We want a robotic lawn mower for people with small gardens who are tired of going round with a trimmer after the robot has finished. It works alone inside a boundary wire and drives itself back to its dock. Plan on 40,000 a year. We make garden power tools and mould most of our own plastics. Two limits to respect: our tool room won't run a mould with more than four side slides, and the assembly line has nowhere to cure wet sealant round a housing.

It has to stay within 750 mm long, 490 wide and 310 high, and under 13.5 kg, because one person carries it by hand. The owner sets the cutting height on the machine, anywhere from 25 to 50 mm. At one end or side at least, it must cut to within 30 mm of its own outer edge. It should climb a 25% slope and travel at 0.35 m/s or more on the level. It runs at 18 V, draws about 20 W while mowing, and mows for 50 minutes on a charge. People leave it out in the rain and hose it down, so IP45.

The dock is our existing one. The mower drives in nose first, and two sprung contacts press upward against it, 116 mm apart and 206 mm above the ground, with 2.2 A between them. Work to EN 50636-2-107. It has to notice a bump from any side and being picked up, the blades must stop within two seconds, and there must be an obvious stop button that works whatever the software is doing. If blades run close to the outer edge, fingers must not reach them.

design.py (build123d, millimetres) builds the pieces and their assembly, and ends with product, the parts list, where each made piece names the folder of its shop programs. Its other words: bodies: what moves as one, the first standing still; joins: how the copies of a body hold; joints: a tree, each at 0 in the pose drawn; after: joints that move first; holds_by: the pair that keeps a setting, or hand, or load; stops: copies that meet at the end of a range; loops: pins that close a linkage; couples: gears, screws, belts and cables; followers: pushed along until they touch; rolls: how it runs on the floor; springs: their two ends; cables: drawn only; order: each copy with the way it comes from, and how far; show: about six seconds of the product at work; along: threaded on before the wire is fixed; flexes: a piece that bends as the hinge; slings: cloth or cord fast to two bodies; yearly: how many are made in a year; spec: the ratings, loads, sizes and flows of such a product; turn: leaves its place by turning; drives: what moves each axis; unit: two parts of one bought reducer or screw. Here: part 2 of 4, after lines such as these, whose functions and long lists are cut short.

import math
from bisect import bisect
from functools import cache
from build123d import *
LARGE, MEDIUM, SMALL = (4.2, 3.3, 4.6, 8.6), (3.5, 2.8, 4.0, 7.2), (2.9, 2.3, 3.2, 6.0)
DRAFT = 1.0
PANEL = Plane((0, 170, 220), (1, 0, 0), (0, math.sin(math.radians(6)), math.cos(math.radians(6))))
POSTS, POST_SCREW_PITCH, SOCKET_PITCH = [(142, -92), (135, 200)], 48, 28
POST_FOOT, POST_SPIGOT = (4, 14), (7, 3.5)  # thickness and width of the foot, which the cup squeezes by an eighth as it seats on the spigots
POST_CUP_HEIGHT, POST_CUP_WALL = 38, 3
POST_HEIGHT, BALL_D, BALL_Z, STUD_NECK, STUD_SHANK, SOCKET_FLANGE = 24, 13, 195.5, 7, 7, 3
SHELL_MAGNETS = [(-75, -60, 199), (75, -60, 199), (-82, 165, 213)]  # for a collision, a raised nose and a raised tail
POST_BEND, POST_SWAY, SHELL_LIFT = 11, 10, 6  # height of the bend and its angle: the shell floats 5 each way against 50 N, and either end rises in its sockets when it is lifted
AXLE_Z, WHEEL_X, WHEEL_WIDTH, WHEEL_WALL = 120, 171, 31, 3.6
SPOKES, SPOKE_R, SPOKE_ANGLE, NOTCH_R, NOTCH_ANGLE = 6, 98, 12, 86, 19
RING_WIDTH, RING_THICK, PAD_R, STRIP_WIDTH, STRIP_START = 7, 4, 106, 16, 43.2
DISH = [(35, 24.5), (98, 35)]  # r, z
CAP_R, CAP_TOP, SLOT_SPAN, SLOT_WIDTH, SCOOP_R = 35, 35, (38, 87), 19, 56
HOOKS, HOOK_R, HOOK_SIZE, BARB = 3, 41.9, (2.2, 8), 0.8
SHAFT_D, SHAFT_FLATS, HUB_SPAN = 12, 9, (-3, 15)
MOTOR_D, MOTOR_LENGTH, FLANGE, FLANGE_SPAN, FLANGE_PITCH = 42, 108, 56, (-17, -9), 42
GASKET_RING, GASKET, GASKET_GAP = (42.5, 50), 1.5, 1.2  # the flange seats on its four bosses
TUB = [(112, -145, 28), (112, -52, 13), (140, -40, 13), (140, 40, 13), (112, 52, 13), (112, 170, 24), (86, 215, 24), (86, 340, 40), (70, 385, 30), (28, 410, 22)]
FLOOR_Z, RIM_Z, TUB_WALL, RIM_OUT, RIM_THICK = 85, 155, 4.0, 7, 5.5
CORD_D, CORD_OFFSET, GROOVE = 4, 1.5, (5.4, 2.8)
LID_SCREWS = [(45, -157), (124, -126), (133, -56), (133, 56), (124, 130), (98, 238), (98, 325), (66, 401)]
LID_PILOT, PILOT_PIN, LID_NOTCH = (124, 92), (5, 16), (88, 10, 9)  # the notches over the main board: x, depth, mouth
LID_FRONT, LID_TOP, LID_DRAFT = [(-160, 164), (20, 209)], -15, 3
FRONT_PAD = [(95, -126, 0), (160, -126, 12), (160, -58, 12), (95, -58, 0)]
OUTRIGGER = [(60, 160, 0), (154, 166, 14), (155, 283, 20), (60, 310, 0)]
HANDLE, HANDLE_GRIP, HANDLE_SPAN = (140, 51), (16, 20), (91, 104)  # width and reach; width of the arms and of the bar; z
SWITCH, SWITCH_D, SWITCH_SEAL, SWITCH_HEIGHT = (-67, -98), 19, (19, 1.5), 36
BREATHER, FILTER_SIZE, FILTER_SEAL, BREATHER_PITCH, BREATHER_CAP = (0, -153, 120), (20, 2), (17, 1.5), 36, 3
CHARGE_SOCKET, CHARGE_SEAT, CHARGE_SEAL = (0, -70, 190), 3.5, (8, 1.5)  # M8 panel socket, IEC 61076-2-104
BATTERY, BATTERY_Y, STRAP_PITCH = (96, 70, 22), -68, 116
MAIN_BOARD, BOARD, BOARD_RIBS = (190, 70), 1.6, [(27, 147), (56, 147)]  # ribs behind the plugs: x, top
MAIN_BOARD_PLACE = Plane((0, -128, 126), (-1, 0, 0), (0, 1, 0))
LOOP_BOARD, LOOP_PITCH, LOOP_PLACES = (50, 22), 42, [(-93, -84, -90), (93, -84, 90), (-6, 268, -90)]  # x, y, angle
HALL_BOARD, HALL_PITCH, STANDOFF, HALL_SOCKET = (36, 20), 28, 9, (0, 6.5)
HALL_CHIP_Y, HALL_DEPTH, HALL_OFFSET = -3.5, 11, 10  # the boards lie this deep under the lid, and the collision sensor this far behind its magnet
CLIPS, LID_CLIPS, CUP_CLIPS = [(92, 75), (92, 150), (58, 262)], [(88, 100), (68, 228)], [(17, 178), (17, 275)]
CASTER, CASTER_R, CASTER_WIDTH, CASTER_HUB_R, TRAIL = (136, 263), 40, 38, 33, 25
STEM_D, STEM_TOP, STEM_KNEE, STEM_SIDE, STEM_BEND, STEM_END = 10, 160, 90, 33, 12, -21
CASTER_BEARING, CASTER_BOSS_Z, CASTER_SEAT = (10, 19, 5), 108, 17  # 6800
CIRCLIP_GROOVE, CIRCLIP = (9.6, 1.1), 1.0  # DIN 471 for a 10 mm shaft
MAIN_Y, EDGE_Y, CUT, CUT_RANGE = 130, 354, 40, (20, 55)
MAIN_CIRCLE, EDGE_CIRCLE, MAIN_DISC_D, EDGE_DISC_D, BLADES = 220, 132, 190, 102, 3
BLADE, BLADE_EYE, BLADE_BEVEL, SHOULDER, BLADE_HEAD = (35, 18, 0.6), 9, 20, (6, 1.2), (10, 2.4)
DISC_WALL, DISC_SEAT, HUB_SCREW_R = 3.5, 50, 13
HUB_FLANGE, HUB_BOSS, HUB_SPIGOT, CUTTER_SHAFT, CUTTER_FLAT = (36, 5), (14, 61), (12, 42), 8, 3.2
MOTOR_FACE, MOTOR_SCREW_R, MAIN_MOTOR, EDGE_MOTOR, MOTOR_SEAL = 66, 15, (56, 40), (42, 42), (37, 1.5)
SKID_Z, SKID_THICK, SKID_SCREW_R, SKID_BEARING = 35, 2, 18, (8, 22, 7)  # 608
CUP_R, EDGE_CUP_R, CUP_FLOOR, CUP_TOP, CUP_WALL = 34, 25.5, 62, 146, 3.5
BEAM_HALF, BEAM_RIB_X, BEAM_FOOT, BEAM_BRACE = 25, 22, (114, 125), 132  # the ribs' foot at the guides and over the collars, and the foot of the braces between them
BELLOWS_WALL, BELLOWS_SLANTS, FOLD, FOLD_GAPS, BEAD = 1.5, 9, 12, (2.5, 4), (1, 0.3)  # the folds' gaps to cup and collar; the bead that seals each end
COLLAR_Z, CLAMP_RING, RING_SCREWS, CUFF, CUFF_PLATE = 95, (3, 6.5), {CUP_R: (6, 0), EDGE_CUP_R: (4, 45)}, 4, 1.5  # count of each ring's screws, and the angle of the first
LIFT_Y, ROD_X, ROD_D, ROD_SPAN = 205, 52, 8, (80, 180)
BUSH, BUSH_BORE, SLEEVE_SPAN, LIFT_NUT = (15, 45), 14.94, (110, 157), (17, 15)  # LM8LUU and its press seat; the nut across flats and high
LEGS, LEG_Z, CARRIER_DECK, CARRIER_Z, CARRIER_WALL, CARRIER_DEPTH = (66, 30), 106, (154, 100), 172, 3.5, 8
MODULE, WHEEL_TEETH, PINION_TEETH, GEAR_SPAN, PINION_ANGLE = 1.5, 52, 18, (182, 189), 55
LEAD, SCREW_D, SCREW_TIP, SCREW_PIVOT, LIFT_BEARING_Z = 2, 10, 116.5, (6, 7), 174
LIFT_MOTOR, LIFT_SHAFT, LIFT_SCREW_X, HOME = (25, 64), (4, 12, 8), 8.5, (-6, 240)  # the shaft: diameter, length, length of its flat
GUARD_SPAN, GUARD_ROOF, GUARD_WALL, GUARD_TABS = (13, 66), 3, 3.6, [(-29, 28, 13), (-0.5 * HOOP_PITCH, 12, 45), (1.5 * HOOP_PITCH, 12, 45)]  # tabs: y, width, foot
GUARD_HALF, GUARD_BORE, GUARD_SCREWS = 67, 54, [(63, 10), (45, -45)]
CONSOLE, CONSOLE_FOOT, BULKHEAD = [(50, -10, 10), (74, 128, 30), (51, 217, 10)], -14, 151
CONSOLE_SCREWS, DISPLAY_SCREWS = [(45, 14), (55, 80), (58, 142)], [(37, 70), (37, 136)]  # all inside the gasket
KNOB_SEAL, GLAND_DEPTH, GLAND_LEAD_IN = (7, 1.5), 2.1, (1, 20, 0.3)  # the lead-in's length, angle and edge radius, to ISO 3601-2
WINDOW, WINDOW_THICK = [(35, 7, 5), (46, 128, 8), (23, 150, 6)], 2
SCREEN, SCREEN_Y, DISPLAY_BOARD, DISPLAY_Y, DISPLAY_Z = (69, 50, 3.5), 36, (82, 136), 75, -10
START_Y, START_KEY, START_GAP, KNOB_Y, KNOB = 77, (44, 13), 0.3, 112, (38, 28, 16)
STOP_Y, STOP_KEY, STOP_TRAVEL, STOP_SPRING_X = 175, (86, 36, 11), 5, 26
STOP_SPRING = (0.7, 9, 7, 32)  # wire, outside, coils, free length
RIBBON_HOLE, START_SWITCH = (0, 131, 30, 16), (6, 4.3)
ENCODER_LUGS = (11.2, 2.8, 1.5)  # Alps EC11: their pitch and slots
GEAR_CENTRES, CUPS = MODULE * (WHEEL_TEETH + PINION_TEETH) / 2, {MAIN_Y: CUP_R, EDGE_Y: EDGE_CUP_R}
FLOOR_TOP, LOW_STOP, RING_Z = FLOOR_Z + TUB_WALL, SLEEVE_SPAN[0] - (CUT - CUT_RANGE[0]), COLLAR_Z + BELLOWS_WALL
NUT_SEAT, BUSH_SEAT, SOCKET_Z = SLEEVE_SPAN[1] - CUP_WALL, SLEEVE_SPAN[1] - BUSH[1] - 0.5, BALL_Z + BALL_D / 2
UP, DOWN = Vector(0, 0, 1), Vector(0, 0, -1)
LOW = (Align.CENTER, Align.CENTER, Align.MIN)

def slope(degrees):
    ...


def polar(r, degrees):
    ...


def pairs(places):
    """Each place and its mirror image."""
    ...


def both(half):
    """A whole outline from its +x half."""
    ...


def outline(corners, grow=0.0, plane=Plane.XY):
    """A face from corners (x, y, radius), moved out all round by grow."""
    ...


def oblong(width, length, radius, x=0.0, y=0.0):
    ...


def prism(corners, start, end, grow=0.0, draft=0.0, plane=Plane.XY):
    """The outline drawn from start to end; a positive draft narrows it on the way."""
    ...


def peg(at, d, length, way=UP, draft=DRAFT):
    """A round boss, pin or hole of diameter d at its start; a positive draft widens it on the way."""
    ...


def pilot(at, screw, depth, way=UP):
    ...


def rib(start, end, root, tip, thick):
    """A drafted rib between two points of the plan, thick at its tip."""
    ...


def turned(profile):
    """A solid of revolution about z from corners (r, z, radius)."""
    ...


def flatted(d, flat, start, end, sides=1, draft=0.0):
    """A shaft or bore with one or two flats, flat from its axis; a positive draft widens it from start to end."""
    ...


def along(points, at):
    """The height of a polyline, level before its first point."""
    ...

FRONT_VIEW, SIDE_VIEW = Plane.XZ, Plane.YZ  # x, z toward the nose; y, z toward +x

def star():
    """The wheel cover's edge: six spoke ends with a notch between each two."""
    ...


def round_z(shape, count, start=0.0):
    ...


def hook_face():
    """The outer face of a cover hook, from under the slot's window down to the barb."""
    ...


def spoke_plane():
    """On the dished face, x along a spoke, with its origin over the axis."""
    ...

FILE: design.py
def cover_face(sink):
    """All that lies behind the wheel cover's face, moved in by sink."""
    (r0, z0), spoke, far = DISH[0], spoke_plane(), 112
    with BuildPart() as face:
        add(turned([(0, 5), (far, 5), under_dish(far, 0), (r0, z0), (0, z0)]))
        cap = [(*polar(CAP_R + 2, 30 + 60 * k), 22) for k in range(6)]
        add(prism(cap, z0 - 1.5, CAP_TOP, draft=44))
        slot = oblong(SLOT_SPAN[1] - SLOT_SPAN[0], SLOT_WIDTH, 0, sum(SLOT_SPAN) / 2)
        add(round_z(prism(slot, 0.8, -3, 0.9, 48, spoke), SPOKES), mode=Mode.SUBTRACT)
        scoop = [(SCOOP_R - 3, -8), (far, -36), (far, 36), (SCOOP_R - 3, 8)]
        add(round_z(prism(scoop, 2, -6, 0, 48, spoke), SPOKES, 30), mode=Mode.SUBTRACT)
    return Pos(0, 0, -sink) * face.part


def slot_windows():
    window = oblong(SLOT_SPAN[1] - SLOT_SPAN[0] - 7.6, SLOT_WIDTH - 7.6, 0, sum(SLOT_SPAN) / 2 + 0.4)
    return round_z(prism([(x * spoke_plane().x_dir.X, y) for x, y, _ in window], 10, 45), SPOKES)


def make_wheel_cover():
    thick, wide = HOOK_SIZE
    with BuildPart() as cover:
        add(cover_face(0))
        add(cover_face(3), mode=Mode.SUBTRACT)
        add(prism(star(), 10, 50), mode=Mode.INTERSECT)
        add(slot_windows(), mode=Mode.SUBTRACT)
        # Hooks catch behind the wheel's web
        hook = [(HOOK_R - thick - 0.6, 23), *hook_face(), (HOOK_R + BARB + 0.2, -0.1), (HOOK_R + BARB + 0.2, -0.8), (HOOK_R - thick / 2, -4.5), (HOOK_R - thick, -4.5)]
        add(round_z(prism(hook, -wide, wide, plane=FRONT_VIEW) & prism(oblong(20, wide, 0, HOOK_R), -5, 24, draft=-0.6), HOOKS))
    return cover.part


def under_dish(r, depth):
    """r and z of a point that lies depth behind the cover's dished face."""
    (r0, z0), (r1, z1) = DISH
    return r, z0 + (r - r0) * (z1 - z0) / (r1 - r0) - depth


def make_wheel_ring():
    """The pale ring, with three broad pads and six strips that show through the cover's slots."""
    top = WHEEL_WIDTH + RING_THICK
    with BuildPart() as ring:
        add(prism(star(), WHEEL_WIDTH, WHEEL_WIDTH + 1.5, RING_WIDTH + 0.3, DRAFT))
        add(prism(star(), WHEEL_WIDTH + 1.5, top, RING_WIDTH + 0.3 - 1.5 * slope(DRAFT), 32))
        pad = [(NOTCH_R - 3, -20, 0), (PAD_R - 4, -25, 0), (PAD_R, -14, 0), (PAD_R, 14, 0), (PAD_R - 4, 25, 0), (NOTCH_R - 3, 20, 0)]
        levels = ((pad, 0, WHEEL_WIDTH), (pad, -0.05, WHEEL_WIDTH + 1.5), ([(x - (x > NOTCH_R) * 4, y * 0.8) for x, y, _ in pad], 0, top + 0.4))
        add(round_z(Solid.make_loft([outline(edge, grow, Plane.XY.offset(z)).outer_wire() for edge, grow, z in levels], ruled=True), 3, 90))
        add(prism(star(), WHEEL_WIDTH - 1, top + 1, 0.3, -DRAFT), mode=Mode.SUBTRACT)
        inner, outer = SPOKE_R - 1, SPOKE_R + 2
        strip = [under_dish(STRIP_START, 6.2), under_dish(inner, 6.2), (inner + 0.1, WHEEL_WIDTH + 0.3), (outer + 0.1, WHEEL_WIDTH + 0.3), under_dish(outer, 8.4), under_dish(STRIP_START, 8.4)]
        add(round_z(prism(strip, -STRIP_WIDTH / 2, STRIP_WIDTH / 2, plane=FRONT_VIEW), SPOKES))
    return ring.part


def flange_screws():
    return [(i * FLANGE_PITCH / 2, j * FLANGE_PITCH / 2) for i in (1, -1) for j in (1, -1)]


def make_wheel_motor():
    """Brushless motor, three-stage planetary gear, output bearings and lip seal, as one bought unit."""
    back, front = FLANGE_SPAN
    end, r = back - MOTOR_LENGTH, MOTOR_D / 2
    with BuildPart() as case:
        add(turned([(0, end), (r - 3, end), (r - 3, end + 10), (r - 0.5, end + 10), (r - 0.5, back - 48), (r, back - 48), (r, back), (0, back)]))
        add(prism(oblong(FLANGE, FLANGE, 7), back, front))
        add(peg((0, 0, front), 28, 4, draft=0))
        with Locations(*[(x, y, back) for x, y in flange_screws()]):
            Cylinder(LARGE[2] / 2, front - back, align=LOW, mode=Mode.SUBTRACT)
        add(peg((0, 0, front + 4), SHAFT_D + 0.1, 34, DOWN, 0), mode=Mode.SUBTRACT)
    return case.part


def make_wheel_shaft():
    with BuildPart() as shaft:
        add(peg((0, 0, HUB_SPAN[0]), SHAFT_D, HUB_SPAN[0] - FLANGE_SPAN[1] + 29.9, DOWN, 0))
        add(peg((0, 0, HUB_SPAN[0]), 17, HUB_SPAN[0] - FLANGE_SPAN[1] - 4.1, DOWN, 0))
        add(flatted(SHAFT_D, SHAFT_FLATS / 2, HUB_SPAN[0], HUB_SPAN[1] - 0.5, sides=2))
        add(peg((0, 0, HUB_SPAN[1] - 0.5), 8, 13, draft=0))
    return shaft.part


def make_motor_gasket():
    """A flat ring that lies between the flange's four bosses."""
    with BuildPart() as gasket:
        with BuildSketch():
            Circle(GASKET_RING[1] / 2)
            Circle(GASKET_RING[0] / 2, mode=Mode.SUBTRACT)
        extrude(amount=GASKET)
    return gasket.part


# ---------------------------------------------------------------- Casters
def stem_corners():
    return [(0, 0, STEM_TOP), (0, 0, STEM_KNEE), (STEM_SIDE, 0, STEM_KNEE), (STEM_SIDE, TRAIL, CASTER_R), (STEM_END, TRAIL, CASTER_R)]


def circlip_places():
    """In the stem's frame, each looking away from its bearing: under the swivel, and inboard of the wheel."""
    return [Plane((0, 0, CASTER_BOSS_Z), (-1, 0, 0), DOWN).location, Plane((CASTER_SEAT, TRAIL, CASTER_R), DOWN, (1, 0, 0)).location]


def make_caster_stem():
    with BuildPart() as stem:
        with BuildLine() as path:
            FilletPolyline(*stem_corners(), radius=STEM_BEND)
        with BuildSketch(Plane.XY.offset(STEM_TOP)):
            Circle(STEM_D / 2)
        sweep(path=path.line)
        chamfer([f.outer_wire().edge() for f in stem.faces().filter_by(GeomType.PLANE)], 0.8)
        add([p * Pos(0, 0, CIRCLIP - CIRCLIP_GROOVE[1]) * turned(oblong(2, CIRCLIP_GROOVE[1], 0, CIRCLIP_GROOVE[0] / 2 + 1, CIRCLIP_GROOVE[1] / 2)) for p in circlip_places()], mode=Mode.SUBTRACT)
    return stem.part


def make_caster_hub():
    """The closed side, at +z, looks away from the stem's leg."""
    half, r, (_, seat_d, seat_width) = CASTER_WIDTH / 2, CASTER_HUB_R, CASTER_BEARING
    lean, bore, step = CASTER_WIDTH * slope(0.6), seat_d / 2 - 0.03, CASTER_SEAT - seat_width
    with BuildPart() as hub:
        add(turned([(r, -half), (r - lean, half), (bore + 1.5, half), (bore + 0.4, CASTER_SEAT + 0.6), (bore, CASTER_SEAT), (bore, step), (bore - 0.8, step), (bore - 1.1, -step), (bore, -step), (bore, -CASTER_SEAT + 0.5),
                    (bore + 0.4, -CASTER_SEAT), (bore + 2.6, -CASTER_SEAT), (bore + 3, half - 3), (r - 3.2, half - 3), (r - 2.6, -half)]))
        add(round_z(rib((bore + 2, 0), (r - 2, 0), half - 2, -half + 8, 1.6), 3, 60))
        with Locations((0, 0, half - 3)):
            with PolarLocations(21, 3):
                Cylinder(3.5, 3, align=LOW, mode=Mode.SUBTRACT)
    return hub.part


def make_caster_tyre():
    half, r = CASTER_WIDTH / 2, CASTER_HUB_R
    with BuildPart() as tyre:
        with BuildSketch(Plane.XZ):
            with BuildLine():
                tread = ThreePointArc((r + 2.5, -half), (CASTER_R, 0), (r + 2.5, half))
                Polyline(tread @ 1, (r - CASTER_WIDTH * slope(0.6), half), (r, -half), tread @ 0)
            make_face()
        revolve(axis=Axis.Z)
    return tyre.part


def make_retainer():
    """Push-on retainer for a 10 mm shaft."""
    with BuildPart() as retainer:
        add(turned([(STEM_D / 2 - 0.045, 0), (6.3, 0), (8, 0.6), (8, 1.2), (STEM_D / 2 - 0.045, 1.2)]))
    return retainer.part


def make_circlip():
    with BuildPart() as clip:
        with BuildSketch():
            with Locations((-0.3, 0)):
                Circle(6.3)
            with Locations((6.3, 1.9), (6.3, -1.9)):
                Circle(1.6)
                Circle(0.7, mode=Mode.SUBTRACT)
            Circle(CIRCLIP_GROOVE[0] / 2, mode=Mode.SUBTRACT)
            Rectangle(10, 0.8, align=(Align.MIN, Align.CENTER), mode=Mode.SUBTRACT)
        extrude(amount=CIRCLIP)
    return clip.part


def wheel_place(side):
    return Plane((side * WHEEL_X, 0, AXLE_Z), (0, side, 0), (side, 0, 0)).location


def lid_screws():
    return [*pairs(LID_SCREWS), (0, TUB[-1][1] + 12)]


def post_screws():
    return [(x, y + s * POST_SCREW_PITCH / 2) for x, y in pairs(POSTS) for s in (1, -1)]


def leg_places():
    return [(i * LEGS[0], LIFT_Y + j * LEGS[1]) for i in (1, -1) for j in (1, -1)]


def collar_r(cup_r):
    """Inside radius of the collar round a motor cup."""
    return cup_r + FOLD + sum(FOLD_GAPS)


def ring_screw_r(cup_r):
    return collar_r(cup_r) + TUB_WALL + 2.2


def ring_screws(cup_r):
    return circle_of(ring_screw_r(cup_r), *RING_SCREWS[cup_r])


def loop_places():
    return [Pos(x, y, FLOOR_TOP + STANDOFF) * Rot(0, 0, angle) for x, y, angle in LOOP_PLACES]


def circle_of(r, count, start=0.0):
    return [polar(r, start + k * 360 / count) for k in range(count)]


def tub_outside():
    """The tub's body, from the rim down."""
    return prism(both(TUB), RIM_Z, FLOOR_Z, draft=DRAFT)


def motor_collar():
    """In the wheel's frame: the seat for a wheel motor on the tub's side, with its four bosses."""
    face = FLANGE_SPAN[0] - GASKET_GAP
    length = face - (TUB[2][0] - WHEEL_X) + 2.5
    with BuildPart() as collar:
        add(peg((0, 0, face), MOTOR_D + 7.5, length, DOWN))
        add([peg((x, y, FLANGE_SPAN[0]), LARGE[3], length + GASKET_GAP, DOWN) for x, y in flange_screws()])
        add(round_z(prism(oblong(5, 3, 0, MOTOR_D / 2 + 4), face, face - length, draft=-DRAFT), 4, 45))
    return collar.part


def motor_holes():
    return [peg((0, 0, FLANGE_SPAN[0]), MOTOR_D + 0.9, 22, DOWN, -0.6), *(pilot((x, y, FLANGE_SPAN[0]), LARGE, 15, DOWN) for x, y in flange_screws())]


def breather_place():
    return Plane(BREATHER, (1, 0, 0), (0, -1, 0)).location


def breather_holes():
    return [peg((0, 0, 0), FILTER_SIZE[0] + 0.3, FILTER_SIZE[1] + 0.8 * FILTER_SEAL[1], DOWN, -0.6), peg((0, 0, 0), FILTER_SEAL[0] - 0.6, 15, DOWN, -DRAFT), *(pilot((s * BREATHER_PITCH / 2, 0, 0), SMALL, 9, DOWN) for s in (1, -1))]


def rod_seat(depth, slot=0.0):
    """A guide rod's blind seat, with a lead-in; depth is negative downward, and slot draws it out that far each way along x."""
    r, way = ROD_D / 2, math.copysign(1, depth)
    wall = [(r + 0.6, 0), (r + 0.06, 0.8 * way), (r, depth)]
    hole = turned([(0, 0), *wall, (0, depth)])
    return prism(both(wall), -slot, slot, plane=SIDE_VIEW).fuse(*(Pos(s * slot, 0) * hole for s in (1, -1))) if slot else hole


def over_handle():
    """All that lies over the handle's top, which falls toward the nose."""
    top = Plane((0, TUB[0][1], HANDLE_SPAN[1]), (1, 0, 0), (0, -slope(DRAFT), 1))
    return prism(oblong(300, 300, 0), 0, 100, plane=top)


def handle():
    """The carrying handle under the nose: a channel, open downward."""
    (width, reach), (arm, bar), (foot, top), wall = HANDLE, HANDLE_GRIP, HANDLE_SPAN, 3.2
    front, back = TUB[0][1] - reach, TUB[0][1] + 12
    outside, opening = both([(width / 2, front, 22), (width / 2, back, 0)]), both([(width / 2 - arm, front + bar, 8), (width / 2 - arm, back + 1, 0)])
    with BuildPart() as grip:
        add(prism(outside, top + 1, foot, draft=DRAFT))
        add([prism(opening, top + 1, foot, draft=-DRAFT), over_handle()], mode=Mode.SUBTRACT)
        add(prism(outside, foot, top - 4, -wall, DRAFT) - prism(opening, foot, top - 4, wall, -DRAFT), mode=Mode.SUBTRACT)
    return grip.part


def make_tub():
    w, (_, bearing_d, bearing_width) = TUB_WALL, CASTER_BEARING
    with BuildPart() as tub:
        add(tub_outside())
        fillet(tub.faces().sort_by(Axis.Z)[0].edges(), 6)
        add(prism(both(TUB), RIM_Z, RIM_Z - RIM_THICK, RIM_OUT, DRAFT))
        # Outriggers for the casters and the shell posts: a plate with a rib round it
        for side in (1, -1):
            for pad in (FRONT_PAD, OUTRIGGER):
                edge = [(side * x, y, r) for x, y, r in pad]
                add(prism(edge, RIM_Z, RIM_Z - 22, draft=DRAFT) - prism(edge, RIM_Z - w, RIM_Z - 23, -3.4, -0.6))
            x, y = side * CASTER[0], CASTER[1]
            add([rib((x - side * 10.5, y + s * 4), (side * (TUB[6][0] - 3), y + s * 22), RIM_Z - 1, CASTER_BOSS_Z, 2.4) for s in (1, -1)])
            add(wheel_place(side) * motor_collar())
        add([peg((x, y, CASTER_BOSS_Z), bearing_d + 5.4, RIM_Z - CASTER_BOSS_Z, draft=0.6) for x, y in pairs([CASTER])])
        add(handle())
        add([peg((x, y, RIM_Z), 14, w, DOWN, -DRAFT) for x, y in lid_screws() + pairs([LID_PILOT])])
        # Two pins lead the lid before it reaches the main board
        pin_d, pin = PILOT_PIN
        add([Pos(x, y, RIM_Z) * turned([(0, 0), (pin_d / 2, 0), (pin_d / 2 - 0.2, pin - 4), (1, pin), (0, pin)]) for x, y in pairs([LID_PILOT])])
        add([peg((x, y, RIM_Z - 1), LARGE[3] + 0.5, 16, DOWN, -DRAFT) for x, y in lid_screws() + post_screws()])
        add([peg((x, y, RIM_Z), *POST_SPIGOT, draft=-DRAFT) for x, y in post_screws()])
        reach = TUB[0][1] - BREATHER[1] + 2.5
        add([breather_place() * p for p in (peg((0, 0, 0), FILTER_SIZE[0] + 5, reach, DOWN), *(peg((s * BREATHER_PITCH / 2, 0, 0), SMALL[3], reach, DOWN) for s in (1, -1)))])
        # Under the floor: bosses for the guard and the guide rods, and a fence round the main switch
        add([peg((x, EDGE_Y + y, GUARD_SPAN[1] + GUARD_ROOF), LARGE[3], FLOOR_Z + 1 - GUARD_SPAN[1] - GUARD_ROOF) for x, y in pairs(GUARD_SCREWS)])
        add([peg((x, y, ROD_SPAN[0] - 3), ROD_D + 7, FLOOR_Z + 4 - ROD_SPAN[0]) for x, y in pairs([(ROD_X, LIFT_Y)])])
        add(Pos(*SWITCH, FLOOR_Z) * turned([(14, 1), (16.6, 1), (16.4, -5), (14.2, -5)]))
        with BuildPart(mode=Mode.SUBTRACT) as room:
            add(prism(both(TUB), RIM_Z, FLOOR_TOP, -w, DRAFT))
            fillet(room.faces().sort_by(Axis.Z)[0].edges(), 2)
        # A collar round each motor cup, with a bead that seals the bellows and the bosses for its ring
        for y, cup_r in CUPS.items():
            r, (bead, proud) = collar_r(cup_r), BEAD
            with Locations((0, y)):
                add(turned([(0, FLOOR_Z + 1), (r + w + 0.2, FLOOR_Z + 1), (r + w, COLLAR_Z), (r + 0.8 + bead, COLLAR_Z), (r + 0.7 + bead, COLLAR_Z + proud), (r + 0.9, COLLAR_Z + proud), (r + 0.8, COLLAR_Z), (0, COLLAR_Z)]))
                add(round_z(peg((ring_screw_r(cup_r), 0, RING_Z), SMALL[3], RING_Z - FLOOR_Z - 1, DOWN), *RING_SCREWS[cup_r]))
                add([peg((0, 0, COLLAR_Z), 2 * r, COLLAR_Z - FLOOR_Z, DOWN), *(pilot((*at, RING_Z), SMALL, RING_Z - FLOOR_TOP, DOWN) for at in ring_screws(cup_r))], mode=Mode.SUBTRACT)
        # On the floor: bosses, the battery's cradle, the board's slots, cable clips and ribs
        root, battery_top = FLOOR_TOP - 1, FLOOR_TOP + BATTERY[2]
        straps, loops = pairs([(STRAP_PITCH / 2, BATTERY_Y)]), [(p * Pos(s * LOOP_PITCH / 2, 0)).position for p in loop_places() for s in (1, -1)]
        add([peg((x, y, LEG_Z), LARGE[3], LEG_Z - root, DOWN) for x, y in leg_places()] + [peg((x, y, battery_top), LARGE[3], battery_top - root, DOWN) for x, y in straps])
        add([peg((x, y, LOW_STOP), ROD_D + 9, LOW_STOP - root, DOWN) for x, y in pairs([(ROD_X, LIFT_Y)])] + [peg(p, SMALL[3], STANDOFF + 1, DOWN) for p in loops])
        add(peg((0, LIFT_Y, SCREW_TIP - 0.5), SCREW_PIVOT[0] + 5, SCREW_TIP - 0.5 - root, DOWN))
        cradle = oblong(*BATTERY[:2], 4, 0, BATTERY_Y)
        add(prism(cradle, root, FLOOR_TOP + 10, 3, DRAFT) - prism(cradle, root - 1, FLOOR_TOP + 11, 0.2, -DRAFT))
        board_y, board_x, board_foot = MAIN_BOARD_PLACE.origin.Y + BOARD / 2, MAIN_BOARD[0] / 2, MAIN_BOARD_PLACE.origin.Z - MAIN_BOARD[1] / 2
        for side in (1, -1):
            add(prism(oblong(6.5, 7.4, 0, side * (board_x + 0.2), board_y), board_foot + 14, root, draft=-0.6))
            add(prism(oblong(10, BOARD + 0.2, 0, side * (board_x - 4.8), board_y), board_foot, board_foot + 15, draft=-DRAFT), mode=Mode.SUBTRACT)
        add([rib((x, TUB[0][1] + 3), (x, board_y - BOARD / 2 - 0.65), root, top, 2) for x, top in pairs(BOARD_RIBS)])
        add([prism(oblong(2.6, 10, 0, x + s * 5.5, y), FLOOR_TOP + 14, root, draft=-DRAFT) for x, y in pairs(CLIPS) for s in (1, -1)])
        add([rib((-half, y), (half, y), root, FLOOR_TOP + 5, 2.4) for half, y in ((109, -26), (136, 26), (109, 58), (83, LIFT_Y + LEGS[1]), (83, 298))])
        # Holes
        add(prism(both(TUB), RIM_Z, RIM_Z - GROOVE[1], CORD_OFFSET + GROOVE[0] / 2) - prism(both(TUB), RIM_Z + 1, RIM_Z - 4, CORD_OFFSET - GROOVE[0] / 2), mode=Mode.SUBTRACT)
        holes = [pilot((x, y, RIM_Z), LARGE, 14, DOWN) for x, y in lid_screws()] + [pilot((x, y, RIM_Z + POST_SPIGOT[1]), LARGE, 17, DOWN) for x, y in post_screws()]
        holes += [pilot((x, y, LEG_Z), LARGE, LEG_Z - FLOOR_TOP, DOWN) for x, y in leg_places()] + [pilot((x, y, battery_top), LARGE, BATTERY[2], DOWN) for x, y in straps]
        holes += [pilot(p, SMALL, STANDOFF, DOWN) for p in loops] + [pilot((x, EDGE_Y + y, GUARD_SPAN[1] + GUARD_ROOF), LARGE, 15) for x, y in pairs(GUARD_SCREWS)]
        holes += [Pos(x, y, LOW_STOP) * rod_seat(ROD_SPAN[0] - LOW_STOP) for x, y in pairs([(ROD_X, LIFT_Y)])] + [peg((0, LIFT_Y, SCREW_TIP - 0.5), SCREW_PIVOT[0] + 0.4, SCREW_TIP - 0.5 - FLOOR_TOP, DOWN, -0.6)]
        holes += [peg((*SWITCH, FLOOR_TOP), SWITCH_D + 0.3, w, DOWN), peg((*SWITCH, FLOOR_Z), SWITCH_SEAL[0] + 2.5 * SWITCH_SEAL[1], 0.8 * SWITCH_SEAL[1], draft=0)]
        holes += [wheel_place(s) * h for s in (1, -1) for h in motor_holes()] + [breather_place() * h for h in breather_holes()]
        r, low, high = bearing_d / 2 - 0.03, CASTER_BOSS_Z + bearing_width, RIM_Z - bearing_width
        seats = turned([(0, CASTER_BOSS_Z), (r + 0.4, CASTER_BOSS_Z), (r, CASTER_BOSS_Z + 0.5), (r, low), (r - 1.2, low), (r - 0.8, high), (r, high), (r, RIM_Z - 0.5), (r + 0.4, RIM_Z), (0, RIM_Z)])
        add(holes + [Pos(x, y) * seats for x, y in pairs([CASTER])], mode=Mode.SUBTRACT)
    return tub.part

def lid_body(depth):
    """The lid's dome, or the room in it."""
    top = [PANEL.from_local_coords((0, v, LID_TOP)) for v in (-70, 260)]
    ridge = [*((y, z, 0) for y, z in LID_FRONT[:1]), (*LID_FRONT[1], 0), *((p.Y, p.Z, 0) for p in top), (top[1].Y, 100, 0), (LID_FRONT[0][0], 100, 0)]
    with BuildPart() as dome:
        add(prism(both(TUB), RIM_Z - depth, RIM_Z + 62, -depth + depth * slope(LID_DRAFT), LID_DRAFT))
        add(prism(ridge, -200, 200, -depth, plane=SIDE_VIEW), mode=Mode.INTERSECT)
    return dome.part


def hall_places():
    """Sensor boards under the lid, parts downward: for a collision, the raised nose, the raised tail, and the stop key."""
    (x, y, _), *lifts = SHELL_MAGNETS
    chips = [(x, y + HALL_OFFSET), *(at[:2] for at in lifts), (0, PANEL.from_local_coords((0, STOP_Y, LID_TOP)).Y)]
    return [Pos(x, y + HALL_CHIP_Y, lid_z(y + HALL_CHIP_Y) - HALL_DEPTH) * Rot(180, 0, 0) for x, y in chips]


def make_lid():
    w = TUB_WALL
    with BuildPart() as lid:
        add(lid_body(0))
        add(prism(both(TUB), RIM_Z, RIM_Z + w, RIM_OUT, DRAFT))
        add([peg((x, y, RIM_Z), 14, w, draft=-DRAFT) for x, y in lid_screws() + pairs([LID_PILOT])])
        add(peg(CHARGE_SOCKET, 27, 10, DOWN))
        add([peg(PANEL.from_local_coords((s * STOP_SPRING_X, STOP_Y, LID_TOP - 1)), STOP_SPRING[1] - 2, 5, PANEL.z_dir, -9) for s in (1, -1)])
        sensors = [(p * Pos(s * HALL_PITCH / 2, 0)).position for p in hall_places() for s in (1, -1)]
        with BuildPart(mode=Mode.SUBTRACT):
            add(lid_body(w))
            add([peg(p, SMALL[3], 40) for p in sensors], mode=Mode.SUBTRACT)
            add([pilot(p, SMALL, HALL_DEPTH - 2.5) for p in sensors])
            # Three ribs stiffen the top, and pairs of posts take the lid's leads
            add([rib((-150, y), (150, y), lid_z(y) + 5, lid_z(y) - 14, 2.4) for y in (-25, 25, 275)], mode=Mode.SUBTRACT)
            add([prism(oblong(2.4, 10, 0, x + s * 5.5, y), lid_z(y) - 16, lid_z(y), draft=-DRAFT) for x, y in pairs(LID_CLIPS) for s in (1, -1)], mode=Mode.SUBTRACT)
        # Two ribs with a flared notch gather the main board's top edge and hold it
        (notch_x, deep, mouth), board_top = LID_NOTCH, MAIN_BOARD_PLACE.origin.Z + MAIN_BOARD[1] / 2 + 0.2
        board_y = MAIN_BOARD_PLACE.origin.Y + BOARD / 2
        notch = [(board_y + across, board_top - down) for across, down in both([(BOARD / 2 + 0.05, 0), (BOARD / 2 + 0.2, 3), (mouth / 2, deep)])]
        add([rib((x, board_y - 7), (x, board_y + 7), lid_z(board_y) - w / 2, board_top - deep, 2.6) - prism(notch, x - 2, x + 2, plane=SIDE_VIEW) for x in (notch_x, -notch_x)])
        x, v, width, length = RIBBON_HOLE
        at = PANEL.from_local_coords((x, v, LID_TOP))
        holes = [prism(oblong(width, length, 4, at.X, at.Y), at.Z - 8, at.Z + 3, draft=-DRAFT)]
        bore, cord = CHARGE_SEAL
        holes += [peg(CHARGE_SOCKET, bore + 0.3, CHARGE_SEAT, DOWN, 0), peg(CHARGE_SOCKET, bore + 2.5 * cord, 0.8 * cord, DOWN, 0), peg(Vector(CHARGE_SOCKET) - UP * CHARGE_SEAT, 20, 10, DOWN)]
        holes += [peg((x, y, RIM_Z), LARGE[2], w, draft=DRAFT) for x, y in lid_screws()] + [peg((x, y, RIM_Z), PILOT_PIN[0] + 0.6, w, draft=DRAFT) for x, y in pairs([LID_PILOT])]
        holes += [peg(PANEL.from_local_coords((x, v, LID_TOP - w / 2)) - UP * 3.5, MEDIUM[2] + 0.4, 7) for x, v in pairs(CONSOLE_SCREWS)]
        add(holes, mode=Mode.SUBTRACT)
    return lid.part


def lid_z(y):
    return along([*LID_FRONT, *((p.Y, p.Z) for p in (PANEL.from_local_coords((0, v, LID_TOP)) for v in (-70, 260)))], y)


def make_cord():
    """Foam rubber cord, as it lies in the groove."""
    path = outline(both(TUB), CORD_OFFSET).outer_wire()
    with BuildPart() as cord:
        with BuildSketch(Plane(path @ 0, z_dir=path % 0)):
            Circle(CORD_D / 2)
        sweep(path=path)
    return cord.part


def make_breather_cap():
    with BuildPart() as cap:
        with BuildSketch():
            Circle(FILTER_SIZE[0] / 2 + 4)
            SlotCenterToCenter(BREATHER_PITCH, 9)
            with Locations(*pairs([(BREATHER_PITCH / 2, 0)])):
                Circle(SMALL[2] / 2, mode=Mode.SUBTRACT)
            with Locations((0, 0), *circle_of(5.6, 6, 30)):
                RegularPolygon(2.3, 6, mode=Mode.SUBTRACT)
        extrude(amount=BREATHER_CAP)
    return cap.part


def make_charge_socket():
    """M8 panel socket; the origin is under its flange."""
    with BuildPart() as socket:
        add(prism(circle_of(7.5, 6), 0, 3))
        add(peg((0, 0, -9), 8, 19, draft=0))
    return socket.part


def make_charge_plug():
    """Angled M8 plug, moulded onto the shell's lead; in the socket's frame."""
    with BuildPart() as plug:
        add(turned([(4, 4), (5, 4), (5, 11), (4.5, 11), (4.5, 23, 2), (0, 23), (0, 10), (4, 10)]))
        add(peg((0, 0, 18.5), 8, 22, (1, 0, 0), -2))
    return plug.part


def make_main_switch():
    """Latching push switch, M19 x 1; the origin is on its head's bearing face, and the button looks down."""
    r = SWITCH_D / 2
    with BuildPart() as switch:
        add(turned([(0, -2.5), (7, -2.5), (7, -1.5), (7.5, -1.5), (7.5, -2), (11, -2), (12.5, -0.8), (12.5, 0), (r, 0), (r, 18), (r - 1, 18), (r - 1, SWITCH_HEIGHT), (0, SWITCH_HEIGHT)]))
    return switch.part


def make_switch_nut():
    with BuildPart() as nut:
        add(prism(circle_of(12.7, 6, 30), 0, 3))
        Cylinder(SWITCH_D / 2, 30, mode=Mode.SUBTRACT)
    return nut.part


def make_battery():
    """Five 18650 cells side by side with their protection board, in a shrunk sleeve."""
    with BuildPart() as pack:
        Box(*BATTERY, align=LOW)
        fillet(pack.edges().filter_by(Axis.Z), 4)
    return pack.part


def make_battery_strap():
    with BuildPart() as strap:
        with BuildSketch():
            SlotCenterToCenter(STRAP_PITCH, 22)
        extrude(amount=8, taper=DRAFT)
        with BuildSketch(Plane.XY.offset(3)):
            SlotCenterToCenter(STRAP_PITCH, 16.6)
        extrude(amount=5, taper=-DRAFT, mode=Mode.SUBTRACT)
        with Locations(*pairs([(STRAP_PITCH / 2, 0)])):
            Cylinder(LARGE[2] / 2, 3, align=LOW, mode=Mode.SUBTRACT)
    return strap.part


def make_post():
    """A hollow rubber column that bends when the shell is pushed; the ball stud is moulded into its top."""
    with BuildPart() as post:
        with BuildSketch():
            SlotCenterToCenter(POST_SCREW_PITCH, POST_FOOT[1], rotation=90)
            Circle(12)
            with Locations((0, POST_SCREW_PITCH / 2), (0, -POST_SCREW_PITCH / 2)):
                Circle(POST_SPIGOT[0] / 2 + 0.1, mode=Mode.SUBTRACT)
        extrude(amount=POST_FOOT[0])
        add(turned([(0, POST_FOOT[0]), (11.5, POST_FOOT[0]), (10.5, 7), (10, POST_HEIGHT, 1.5), (0, POST_HEIGHT)]))
        add(turned([(0, 0), (6, 0), (5, POST_HEIGHT - STUD_SHANK), (0, POST_HEIGHT - STUD_SHANK)]), mode=Mode.SUBTRACT)
        add(Pos(0, 0, BALL_Z - RIM_Z) * stud_body(), mode=Mode.SUBTRACT)
    return post.part


STUD_SEAT = RIM_Z + POST_HEIGHT - BALL_Z
STUD_FOOT = STUD_SEAT - STUD_SHANK


def stud_body():
    """Ball, neck, collar, and the head that anchors it in the rubber; the origin is the ball's centre."""
    r = STUD_NECK / 2
    with BuildPart() as body:
        Sphere(BALL_D / 2)
        add(turned([(0, -2), (r, -2), (r, STUD_SEAT + 2), (6, STUD_SEAT + 2), (6, STUD_SEAT), (r, STUD_SEAT), (r, STUD_FOOT + 2), (5, STUD_FOOT + 2), (5, STUD_FOOT), (0, STUD_FOOT)]))
    return body.part


def stud_bore():
    return peg((0, 0, STUD_FOOT), 4, BALL_D / 2 - 3 - STUD_FOOT, draft=-0.55)


def make_ball_stud():
    with BuildPart() as stud:
        add(stud_body())
        add(stud_bore(), mode=Mode.SUBTRACT)
    return stud.part


SOCKET_LIP, SOCKET_D = 2.7, BALL_D + 6


def make_lift_socket():
    """An elastic cup whose lip closes under the ball. The ball slides in it, so that the shell rises first at whichever end the mower is picked up. The origin is the ball's centre at rest."""
    top, r, lip = BALL_D / 2, BALL_D / 2 + 0.06, -SHELL_LIFT - SOCKET_LIP
    with BuildPart() as socket:
        with BuildSketch(Plane.XY.offset(top)):
            SlotCenterToCenter(SOCKET_PITCH, 9, rotation=90)
            Circle(r + 4)
            with Locations((0, SOCKET_PITCH / 2), (0, -SOCKET_PITCH / 2)):
                Circle(MEDIUM[2] / 2, mode=Mode.SUBTRACT)
        extrude(amount=-SOCKET_FLANGE)
        add(peg((0, 0, top), SOCKET_D, top - lip + 3.8, DOWN, -DRAFT))
        add(turned([(0, top), (r + (top + SHELL_LIFT) * slope(0.6), top), (r, -SHELL_LIFT - 0.9), (top - 0.57, lip), (top - 0.57, lip - 0.8), (r + 0.8, lip - 3.8), (0, lip - 3.8)]), mode=Mode.SUBTRACT)
    return socket.part


def make_post_cup():
    """The bump stop: the socket meets its rim at the end of the sway, in any direction. Its ears clamp the post's foot."""
    seat, top, w = POST_SPIGOT[1], POST_CUP_HEIGHT, POST_CUP_WALL
    sway = (BALL_Z - RIM_Z - POST_BEND) * math.sin(math.radians(POST_SWAY))
    r, lean = SOCKET_D / 2 - (SOCKET_Z - RIM_Z - top) * slope(DRAFT) + sway, (top - seat) * slope(0.6)
    with BuildPart() as cup:
        add(turned([(r - lean + 0.1, 0), (r + w - 0.1, 0), (r + w, seat), (r + w - lean, top), (r + 0.6, top), (r, top - 0.6), (r - lean, seat)]))
        with BuildSketch(Plane.XY.offset(seat)):
            SlotCenterToCenter(POST_SCREW_PITCH, POST_FOOT[1], rotation=90)
            Circle(r + 1, mode=Mode.SUBTRACT)
        extrude(amount=w)
        # Gaps for the foot, two drains, and the screws' holes
        add([prism(oblong(POST_FOOT[1] + 0.8, 60, 0), seat, 0, draft=-DRAFT), prism(oblong(60, 4, 0), seat, 0, draft=-DRAFT)], mode=Mode.SUBTRACT)
        add([peg((0, s * POST_SCREW_PITCH / 2, seat), LARGE[2], w) for s in (1, -1)], mode=Mode.SUBTRACT)
    return cup.part


def make_board(size, holes=(), hole_d=SMALL[2]):
    with BuildPart() as board:
        with BuildSketch():
            Rectangle(*size)
            if holes:
                with Locations(*holes):
                    Circle(hole_d / 2, mode=Mode.SUBTRACT)
        extrude(amount=BOARD)
    return board.part


def make_main_board():
    return make_board(MAIN_BOARD)


def make_loop_board():
    return make_board(LOOP_BOARD, pairs([(LOOP_PITCH / 2, 0)]))


def make_hall_board():
    return make_board(HALL_BOARD, pairs([(HALL_PITCH / 2, 0)]))


def make_display_board():
    """It lies parts downward, so its y runs toward the nose."""
    with BuildPart() as board:
        add(make_board(DISPLAY_BOARD, [(x, DISPLAY_Y - y) for x, y in pairs(DISPLAY_SCREWS)]))
        with BuildSketch():
            with Locations((0, DISPLAY_Y - KNOB_Y)):
                with GridLocations(0, ENCODER_LUGS[0], 1, 2):
                    SlotOverall(*ENCODER_LUGS[1:])
        extrude(amount=BOARD, mode=Mode.SUBTRACT)
    return board.part


# ---------------------------------------------------------------- Control panel
def console_openings():
    return [prism(oblong(SCREEN[0] - 10, SCREEN[1] - 5, 2, 0, SCREEN_Y), 0, -3), prism(oblong(*START_KEY, 3, 0, START_Y), WINDOW_THICK, -3, START_GAP), peg((0, KNOB_Y, -3), 7.4, 3 + WINDOW_THICK, draft=0)]


def knob_gland():
    """The bore that squeezes the knob's O-ring on the encoder's bush. It opens outward, so that water presses the ring onto its floor, and the window closes it."""
    r, (length, angle, edge) = KNOB_SEAL[0] / 2 + 0.8 * KNOB_SEAL[1], GLAND_LEAD_IN
    mouth = r + length * slope(angle)
    return Pos(0, KNOB_Y) * turned([(0, -GLAND_DEPTH), (r, -GLAND_DEPTH), (r, -length, edge), (mouth, 0, edge), (mouth + 1, 0), (mouth + 1, 1), (0, 1)])


def make_console():
    stop = oblong(*STOP_KEY[:2], 6, 0, STOP_Y)
    with BuildPart() as console:
        add(prism(both(CONSOLE), CONSOLE_FOOT, 0, draft=DRAFT))
        add(prism(stop, 0, 2.5, 2.8, 10))
        with BuildPart(mode=Mode.SUBTRACT):
            add(prism(both(CONSOLE), CONSOLE_FOOT, -3, -3, DRAFT))
            add(rib((-80, BULKHEAD), (80, BULKHEAD), 0, CONSOLE_FOOT, 2.4), mode=Mode.SUBTRACT)
            add([peg((x, y, DISPLAY_Z + BOARD), SMALL[3], 8) for x, y in pairs(DISPLAY_SCREWS)], mode=Mode.SUBTRACT)
        add([peg((x, y, LID_TOP), MEDIUM[3], -LID_TOP - 2) for x, y in pairs(CONSOLE_SCREWS)])
        add([pilot((x, y, LID_TOP), MEDIUM, 12) for x, y in pairs(CONSOLE_SCREWS)] + [pilot((x, y, DISPLAY_Z + BOARD), SMALL, 7) for x, y in pairs(DISPLAY_SCREWS)], mode=Mode.SUBTRACT)
        add([*console_openings(), prism(stop, -3, 2.5, 0.3, 0.6), knob_gland()], mode=Mode.SUBTRACT)
    return console.part


def gasket_edges():
    """The foam frame under the screen's compartment: its outer and its inner edge."""
    front, (x1, y1, r1), (x2, y2, _) = CONSOLE
    rear = BULKHEAD + 1.2
    edge = both([front, (x1, y1, r1), (x1 + (x2 - x1) * (rear - y1) / (y2 - y1), rear, 4)])
    return outline(edge, 1), outline(edge, -3.2)


def make_console_gasket():
    outer, inner = gasket_edges()
    with BuildPart() as gasket:
        extrude(outer - inner, 1.5, UP)
    return gasket.part


def make_window():
    with BuildPart() as window:
        add(prism(both(WINDOW), 0, WINDOW_THICK, draft=DRAFT))
        add(console_openings()[1:], mode=Mode.SUBTRACT)
    return window.part


def make_start_key():
    """Moulded into the console's opening as a second shot, which holds and seals it; its top gives, and the pin presses the switch."""
    edge, tip = oblong(*START_KEY, 3), DISPLAY_Z + BOARD + START_SWITCH[1] + 0.2
    with BuildPart() as key:
        add(prism(edge, -3, WINDOW_THICK + 1.5, draft=3))
        add([prism(edge, 0, -3, START_GAP), prism(edge, -3, -4, 2)])
        add(prism(edge, -4, WINDOW_THICK - 0.5, -2.2, 3), mode=Mode.SUBTRACT)
        add(peg((0, 0, tip), 3.5, WINDOW_THICK - tip, draft=3))
    return key.part


def make_start_switch():
    with BuildPart() as switch:
        Box(START_SWITCH[0], START_SWITCH[0], 3.5, align=LOW)
        Cylinder(1.7, START_SWITCH[1], align=LOW)
    return switch.part


def make_encoder():
    with BuildPart() as case:
        Box(12, 12, 5, align=LOW)
        Cylinder(3.5, 10, align=LOW)
        with Locations((0, 0, 1)):
            Cylinder(3.03, 9, align=LOW, mode=Mode.SUBTRACT)
    return case.part


def make_encoder_shaft():
    with BuildPart() as shaft:
        add(peg((0, 0, 1.05), 6, 12, draft=0))
        add(flatted(6, 1.5, 13.05, 23))
    return shaft.part


def make_knob():
    foot_d, top_d, height = KNOB
    foot, top, shaft_top = foot_d / 2, top_d / 2, 23 + DISPLAY_Z + BOARD - WINDOW_THICK - 0.6
    with BuildPart() as knob:
        add(turned([(0, 0), (foot, 0), (foot - 0.3, 3, 1), (top + 1.5, 5), (top + 0.5, height - 1, 1.5), (top - 3, height), (top - 3.5, height - 0.8), (0, height - 0.8)]))
        add([peg((x, y, 4), 2.4, height - 6.5, draft=-3) for x, y in circle_of(top + 0.9, 18)])
        # Cored round a hub that grips the shaft's flat
        add(turned([(5.2, 0), (foot - 2.4, 0), (foot - 2.6, 1.4), (top - 0.8, 3), (top - 1.6, height - 3.2), (5.4, height - 3.2)]), mode=Mode.SUBTRACT)
        add([peg((0, 0, 0), 7.6, 2.5, draft=-3), flatted(5.91, 1.46, shaft_top - 3, 2.5, draft=0.55), flatted(5.91, 1.46, shaft_top - 3, shaft_top)], mode=Mode.SUBTRACT)
    return knob.part


def make_stop_key():
    width, length, height = STOP_KEY
    edge, under = oblong(width, length, 6), height - 2.5
    with BuildPart() as key:
        add(prism(edge, -3, height - 2.5, draft=0.6))
        add(prism(edge, height - 2.5, height, -0.12, 45))
        # A flange under the console, spring pins, and the magnet's seat, which ends the stroke wherever the key is pressed
        add(prism(edge, -3, -5, 2))
        add(prism(edge, -5, under, -2.4, 0.6), mode=Mode.SUBTRACT)
        foot = LID_TOP + STOP_TRAVEL
        add([peg((s * STOP_SPRING_X, 0, under + 1), STOP_SPRING[1] - 2, 6, DOWN, -3) for s in (1, -1)])
        add(peg((0, 0, foot), 13.6, under - foot + 1))
        add([peg((0, 0, foot), 10.2, 5.5, draft=-0.6), peg((0, 0, foot + 0.5), 9, under - foot - 0.5, draft=-DRAFT)], mode=Mode.SUBTRACT)
        add([peg((s * STOP_SPRING_X, 0, under - 5), 3, 5, draft=-DRAFT) for s in (1, -1)], mode=Mode.SUBTRACT)
    return key.part


STOP_SPRING_FITTED = STOP_KEY[2] - 2.5 - LID_TOP


def make_stop_spring():
    wire, outside, *_ = STOP_SPRING
    with BuildPart() as spring:
        Cylinder(outside / 2, STOP_SPRING_FITTED, align=LOW)
        Cylinder(outside / 2 - wire, STOP_SPRING_FITTED, align=LOW, mode=Mode.SUBTRACT)
    return spring.part


def pivot_radius(circle):
    """Where the blades hang so that their corners sweep the cutting circle."""
    return math.sqrt((circle / 2) ** 2 - (BLADE[1] / 2) ** 2) - (BLADE[0] - BLADE_EYE)


def motor_seat_holes():
    """In the floor under a cutter motor: its pilot, its three screws and the O-ring's groove."""
    bore, cord = MOTOR_SEAL
    groove = turned(oblong(1.4 * cord, 1.6 * cord, 0, (bore + cord) / 2, MOTOR_FACE))
    return [groove, peg((0, 0, CUP_FLOOR), 18.2, MOTOR_FACE - CUP_FLOOR), *(peg((x, y, CUP_FLOOR), 4.3, MOTOR_FACE - CUP_FLOOR) for x, y in circle_of(MOTOR_SCREW_R, 3, 90))]


def make_cutter_motor(size):
    """Brushless motor with two sealed bearings and Hall sensors; it stands on its face."""
    r, top = size[0] / 2, MOTOR_FACE + size[1]
    with BuildPart() as motor:
        add(turned([(5.05, MOTOR_FACE - 3), (9, MOTOR_FACE - 3), (9, MOTOR_FACE), (r, MOTOR_FACE), (r, top - 3, 2), (11, top - 3), (10, top), (0, top), (0, top - 4), (5.05, top - 4)]))
        add([peg((x, y, MOTOR_FACE), 4, 8, draft=0) for x, y in circle_of(MOTOR_SCREW_R, 3, 90)], mode=Mode.SUBTRACT)
    return motor.part


def make_cutter_shaft(size, end):
    with BuildPart() as shaft:
        add(peg((0, 0, HUB_BOSS[1]), 10, MOTOR_FACE + size[1] - 4.05 - HUB_BOSS[1], draft=0))
        add(flatted(CUTTER_SHAFT, CUTTER_FLAT, end + 0.4, HUB_BOSS[1]))
        add(peg((0, 0, end), 4, 12, draft=0), mode=Mode.SUBTRACT)
    return shaft.part


def hub_profile():
    (flange_d, thick), (boss_d, top), (spigot_d, foot) = HUB_FLANGE, HUB_BOSS, HUB_SPIGOT
    return [(0, foot), (spigot_d / 2, foot), (spigot_d / 2, DISC_SEAT), (flange_d / 2, DISC_SEAT), (flange_d / 2, DISC_SEAT + thick), (boss_d / 2, DISC_SEAT + thick), (boss_d / 2, top), (0, top)]


def make_disc_hub():
    with BuildPart() as hub:
        add(turned(hub_profile()))
        add(flatted(CUTTER_SHAFT + 0.06, CUTTER_FLAT + 0.03, HUB_SPIGOT[1], HUB_BOSS[1]), mode=Mode.SUBTRACT)
        add([peg((x, y, DISC_SEAT), 4, HUB_FLANGE[1], draft=0) for x, y in circle_of(HUB_SCREW_R, 3, 60)], mode=Mode.SUBTRACT)
    return hub.part


def make_disc(d, circle):
    r, w, pad = d / 2, DISC_WALL, CUT + SHOULDER[1]
    pivot, low = pivot_radius(circle), pad + 1.3
    knee = min(pivot - 8, 36)
    with BuildPart() as disc:
        add(turned([(HUB_SPIGOT[0] / 2 + 0.1, DISC_SEAT - w), (HUB_FLANGE[0] / 2 + 3, DISC_SEAT - w), (knee, low), (r - 3, low), (r, low + 3), (r - 0.06, DISC_SEAT), (r - 3, DISC_SEAT), (r - 3.4, low + w + 1.2), (r - 4.6, low + w),
                    (knee + 0.6, low + w), (HUB_FLANGE[0] / 2 + 3.6, DISC_SEAT), (HUB_SPIGOT[0] / 2 + 0.1, DISC_SEAT)]))
        add(round_z(rib((min(pivot - 14, CUP_R + 4), 0), (r - 2, 0), low + w - 0.5, DISC_SEAT - 0.5, 2), 2 * BLADES, 30))
        for x, y in circle_of(pivot, BLADES):
            add([peg((x, y, low + 1), 11, low + 1 - pad, DOWN, -10), peg((x, y, low + 1), 11, 9, draft=-DRAFT)])
            add(peg((x, y, pad), 5.04, 10, draft=-0.55), mode=Mode.SUBTRACT)
        add([peg((x, y, DISC_SEAT - w), 4.3, w) for x, y in circle_of(HUB_SCREW_R, 3, 60)], mode=Mode.SUBTRACT)
    return disc.part


def make_main_disc():
    return make_disc(MAIN_DISC_D, MAIN_CIRCLE)


def make_edge_disc():
    return make_disc(EDGE_DISC_D, EDGE_CIRCLE)


def blade_outline():
    length, width, _ = BLADE
    half = [(-BLADE_EYE, 5.5, 0.6), (-BLADE_EYE + 7, width / 2, 0.6), (length - BLADE_EYE, width / 2, 0.4)]
    return [*((x, -y, r) for x, y, r in half), *half[::-1]]


def make_blade():
    length, width, thick = BLADE
    with BuildPart() as blade:
        extrude(outline(blade_outline()), thick, UP)
        Cylinder(SHOULDER[0] / 2 + 0.15, 3, mode=Mode.SUBTRACT)
        # Both long edges are ground, as the disc runs both ways
        for s in (1, -1):
            add(prism([(s * width / 2, 0), (s * width / 2, 1), (s * (width / 2 - 1 / slope(BLADE_BEVEL)), 1)], -length, length, plane=SIDE_VIEW), mode=Mode.SUBTRACT)
    return blade.part


BLADE_THREAD, BLADE_SOCKET = 7, (3, 1.8)


def make_blade_screw():
    """M4 shoulder screw; the origin is on the head's bearing face, and the shank points up."""
    (head_d, head), (shoulder_d, shoulder) = BLADE_HEAD, SHOULDER
    with BuildPart() as screw:
        add(turned([(0, -head), (head_d / 2 - 1.4, -head), (head_d / 2, -1), (head_d / 2, 0), (shoulder_d / 2, 0), (shoulder_d / 2, shoulder), (1.8, shoulder), (1.8, shoulder + 0.7), (2, shoulder + 0.9), (2, shoulder + BLADE_THREAD), (0, shoulder + BLADE_THREAD)]))
        with BuildSketch(Plane.XY.offset(-head)):
            RegularPolygon(BLADE_SOCKET[0] / 2, 6, major_radius=False)
        extrude(amount=BLADE_SOCKET[1], mode=Mode.SUBTRACT)
    return screw.part


def make_skid_hub():
    """It hangs on the bearing's outer ring, so that the skid disc idles."""
    _, bearing_d, width = SKID_BEARING
    r, top = bearing_d / 2 - 0.03, SKID_Z + width
    with BuildPart() as hub:
        add(turned([(r + 0.4, SKID_Z), (SKID_SCREW_R + 5, SKID_Z), (SKID_SCREW_R + 4.9, SKID_Z + 2.5), (r + 2.7, SKID_Z + 2.5), (r + 2.5, top + 1.4), (r - 1.3, top + 1.4), (r - 1.3, top), (r, top), (r, SKID_Z + 0.5)]))
        add([peg((x, y, SKID_Z + 1), SMALL[3] + 0.3, width + 0.4, draft=-DRAFT) for x, y in circle_of(SKID_SCREW_R, 3)])
        add([pilot((x, y, SKID_Z), SMALL, width + 1.4) for x, y in circle_of(SKID_SCREW_R, 3)], mode=Mode.SUBTRACT)
    return hub.part


def skid_holes():
    """x, y, diameter: the middle, the hub's screws, and a way in to each blade screw."""
    return [(0, 0, 19), *((x, y, SMALL[2]) for x, y in circle_of(SKID_SCREW_R, 3)), *((x, y, 11) for x, y in circle_of(pivot_radius(MAIN_CIRCLE), BLADES))]


def make_skid_disc():
    with BuildPart() as disc:
        with BuildSketch():
            Circle(MAIN_DISC_D / 2)
            for x, y, d in skid_holes():
                with Locations((x, y)):
                    Circle(d / 2, mode=Mode.SUBTRACT)
        extrude(amount=SKID_THICK)
    return disc.part


def make_skid_cap():
    r = SKID_SCREW_R + 6
    with BuildPart() as cap:
        add(turned([(8, 0), (r, 0), (r - 0.1, -1.4), (r - 1.5, -2.2), (13, -2.2), (8, -5), (0, -5.3), (0, -3.3), (6, -3.1)]))
        add([peg((x, y, 0), SMALL[2], 2.2, DOWN, 0) for x, y in circle_of(SKID_SCREW_R, 3)], mode=Mode.SUBTRACT)
    return cap.part


def make_cup():
    """Both motor cups on one braced beam, so that the discs always cut at one height. It runs on the guide rods, and rests on the lift nut in a hexagon well, out of which it can ride up."""
    w, (low, high), (deep, shallow), (bead, proud) = CUP_WALL, SLEEVE_SPAN, BEAM_FOOT, BEAD
    cuff, lean, r = CUP_FLOOR + BELLOWS_WALL, (CUP_TOP - CUP_FLOOR) * slope(DRAFT), BUSH_BORE / 2
    sleeves = pairs([(ROD_X, LIFT_Y)])
    with BuildPart() as cup:
        # Under each cup, a rebate with a bead takes the bellows' cuff
        for y, cup_r in CUPS.items():
            rebate = [(cup_r - CUFF - 0.2, CUP_FLOOR), (cup_r - CUFF - 0.1, cuff), (cup_r - 1.5 - bead, cuff), (cup_r - 1.4 - bead, cuff - proud), (cup_r - 1.6, cuff - proud), (cup_r - 1.5, cuff), (cup_r, cuff)]
            add(Pos(0, y) * turned([(0, CUP_FLOOR), *rebate, (cup_r + lean, CUP_TOP), (0, CUP_TOP)]))
        # The beam, its ribs and braces, and the crossbar
        add([prism(deck, CUP_TOP, CUP_TOP - w, draft=DRAFT) for deck in (oblong(2 * BEAM_HALF, EDGE_Y - MAIN_Y, 0, 0, (MAIN_Y + EDGE_Y) / 2), oblong(2 * ROD_X, 19, 0, 0, LIFT_Y))])
        side = [(MAIN_Y, CUP_TOP), (MAIN_Y, shallow), (LIFT_Y - 19, shallow), (LIFT_Y - 9, deep), (LIFT_Y + 9, deep), (EDGE_Y - 50, shallow), (EDGE_Y, shallow), (EDGE_Y, CUP_TOP)]
        add([rib((x, MAIN_Y), (x, EDGE_Y), CUP_TOP - 1, deep - 1, 2.4) & prism(side, -50, 50, plane=SIDE_VIEW) for x in (BEAM_RIB_X, -BEAM_RIB_X)])
        knots = [((-1) ** k * BEAM_RIB_X, LIFT_Y + 14 + 35 * k) for k in range(4)]
        add([rib(a, b, CUP_TOP - 1, BEAM_BRACE, 2) for a, b in zip(knots, knots[1:])])
        add([rib((-ROD_X, LIFT_Y + s * 6), (ROD_X, LIFT_Y + s * 6), CUP_TOP - 1, deep + 1, 2.2) for s in (1, -1)])
        add([peg((x, y, CUP_TOP), d, abs(end - CUP_TOP), (0, 0, end - CUP_TOP), -0.6) for (x, y), d in ((sleeves[0], BUSH[0] + 7), (sleeves[1], BUSH[0] + 7), ((0, LIFT_Y), LIFT_NUT[0] + 9)) for end in (low, high)])
        add([prism(oblong(2, 8, 0, x + s * 3.7, y), CUP_TOP + 6, CUP_TOP - 1, draft=-DRAFT) for x, y in CUP_CLIPS for s in (1, -1)])
        holes = [Pos(0, y) * h for y, cup_r in CUPS.items() for h in (peg((0, 0, MOTOR_FACE), 2 * (cup_r - w), CUP_TOP - MOTOR_FACE), *motor_seat_holes())]
        holes += [Pos(x, y) * turned([(0, low), (ROD_D / 2 + 1.1, low), (ROD_D / 2 + 1, BUSH_SEAT), (r, BUSH_SEAT), (r, high - 0.5), (r + 0.4, high), (0, high)]) for x, y in sleeves]
        holes += [Pos(0, LIFT_Y) * h for h in (prism(hexagon(LIFT_NUT[0] + 0.3), NUT_SEAT, low, draft=-0.55), peg((0, 0, NUT_SEAT), SCREW_D + 1, w))]
        add([*holes, peg((HOME[0], HOME[1] + HALL_CHIP_Y, CUP_TOP), 10.1, 2, DOWN, 0)], mode=Mode.SUBTRACT)
    return cup.part


def hexagon(flats):
    return circle_of(flats / math.sqrt(3), 6, 30)


def make_lift_nut():
    """Tr10x2 hexagon nut; it hangs under z = 0."""
    flats, height = LIFT_NUT
    with BuildPart() as nut:
        add(prism(hexagon(flats), 0, -height))
        add(peg((0, 0, 0), SCREW_D + 0.1, height, DOWN, 0), mode=Mode.SUBTRACT)
    return nut.part


GEAR_FOOT, GEAR_TOP = LIFT_BEARING_Z + SKID_BEARING[2], GEAR_SPAN[1] + 2


def make_lift_screw():
    """Tr10x2 screw with turned ends: a pivot below, and above a bearing seat, a flat for the gear, and an M4 hole."""
    with BuildPart() as screw:
        add(peg((0, 0, SCREW_TIP), *SCREW_PIVOT, DOWN, 0))
        add(peg((0, 0, SCREW_TIP), SCREW_D, LIFT_BEARING_Z - SCREW_TIP, draft=0))
        add(peg((0, 0, LIFT_BEARING_Z), CUTTER_SHAFT, GEAR_FOOT - LIFT_BEARING_Z - 0.2, draft=0))
        add(flatted(CUTTER_SHAFT, CUTTER_FLAT, GEAR_FOOT - 0.2, GEAR_TOP - 0.4))
        add(peg((0, 0, GEAR_TOP), 4, 12, DOWN, 0), mode=Mode.SUBTRACT)
    return screw.part


def gear_face(teeth, backlash=0.25):
    """Involute teeth of 20 degrees, one of them on +x."""
    pitch = MODULE * teeth / 2
    base, root, tip = pitch * math.cos(math.radians(20)), pitch - 1.25 * MODULE, pitch + MODULE
    involute = lambda r: math.tan(math.acos(min(base / r, 1))) - math.acos(min(base / r, 1))
    half = lambda r: math.degrees((math.pi * MODULE / 2 - backlash / 2) / (2 * pitch) + involute(pitch) - involute(r))
    edges = []
    for a in (k * 360 / teeth for k in range(teeth)):
        up, down = ([Vector(*polar(r, a + s * half(r))) for r in (root, pitch, tip)] for s in (-1, 1))
        edges += [Edge.make_three_point_arc(*up), Edge.make_line(up[2], down[2]), Edge.make_three_point_arc(*down[::-1]), Edge.make_line(down[0], polar(root, a + 360 / teeth - half(root)))]
    return Face(Wire(edges))
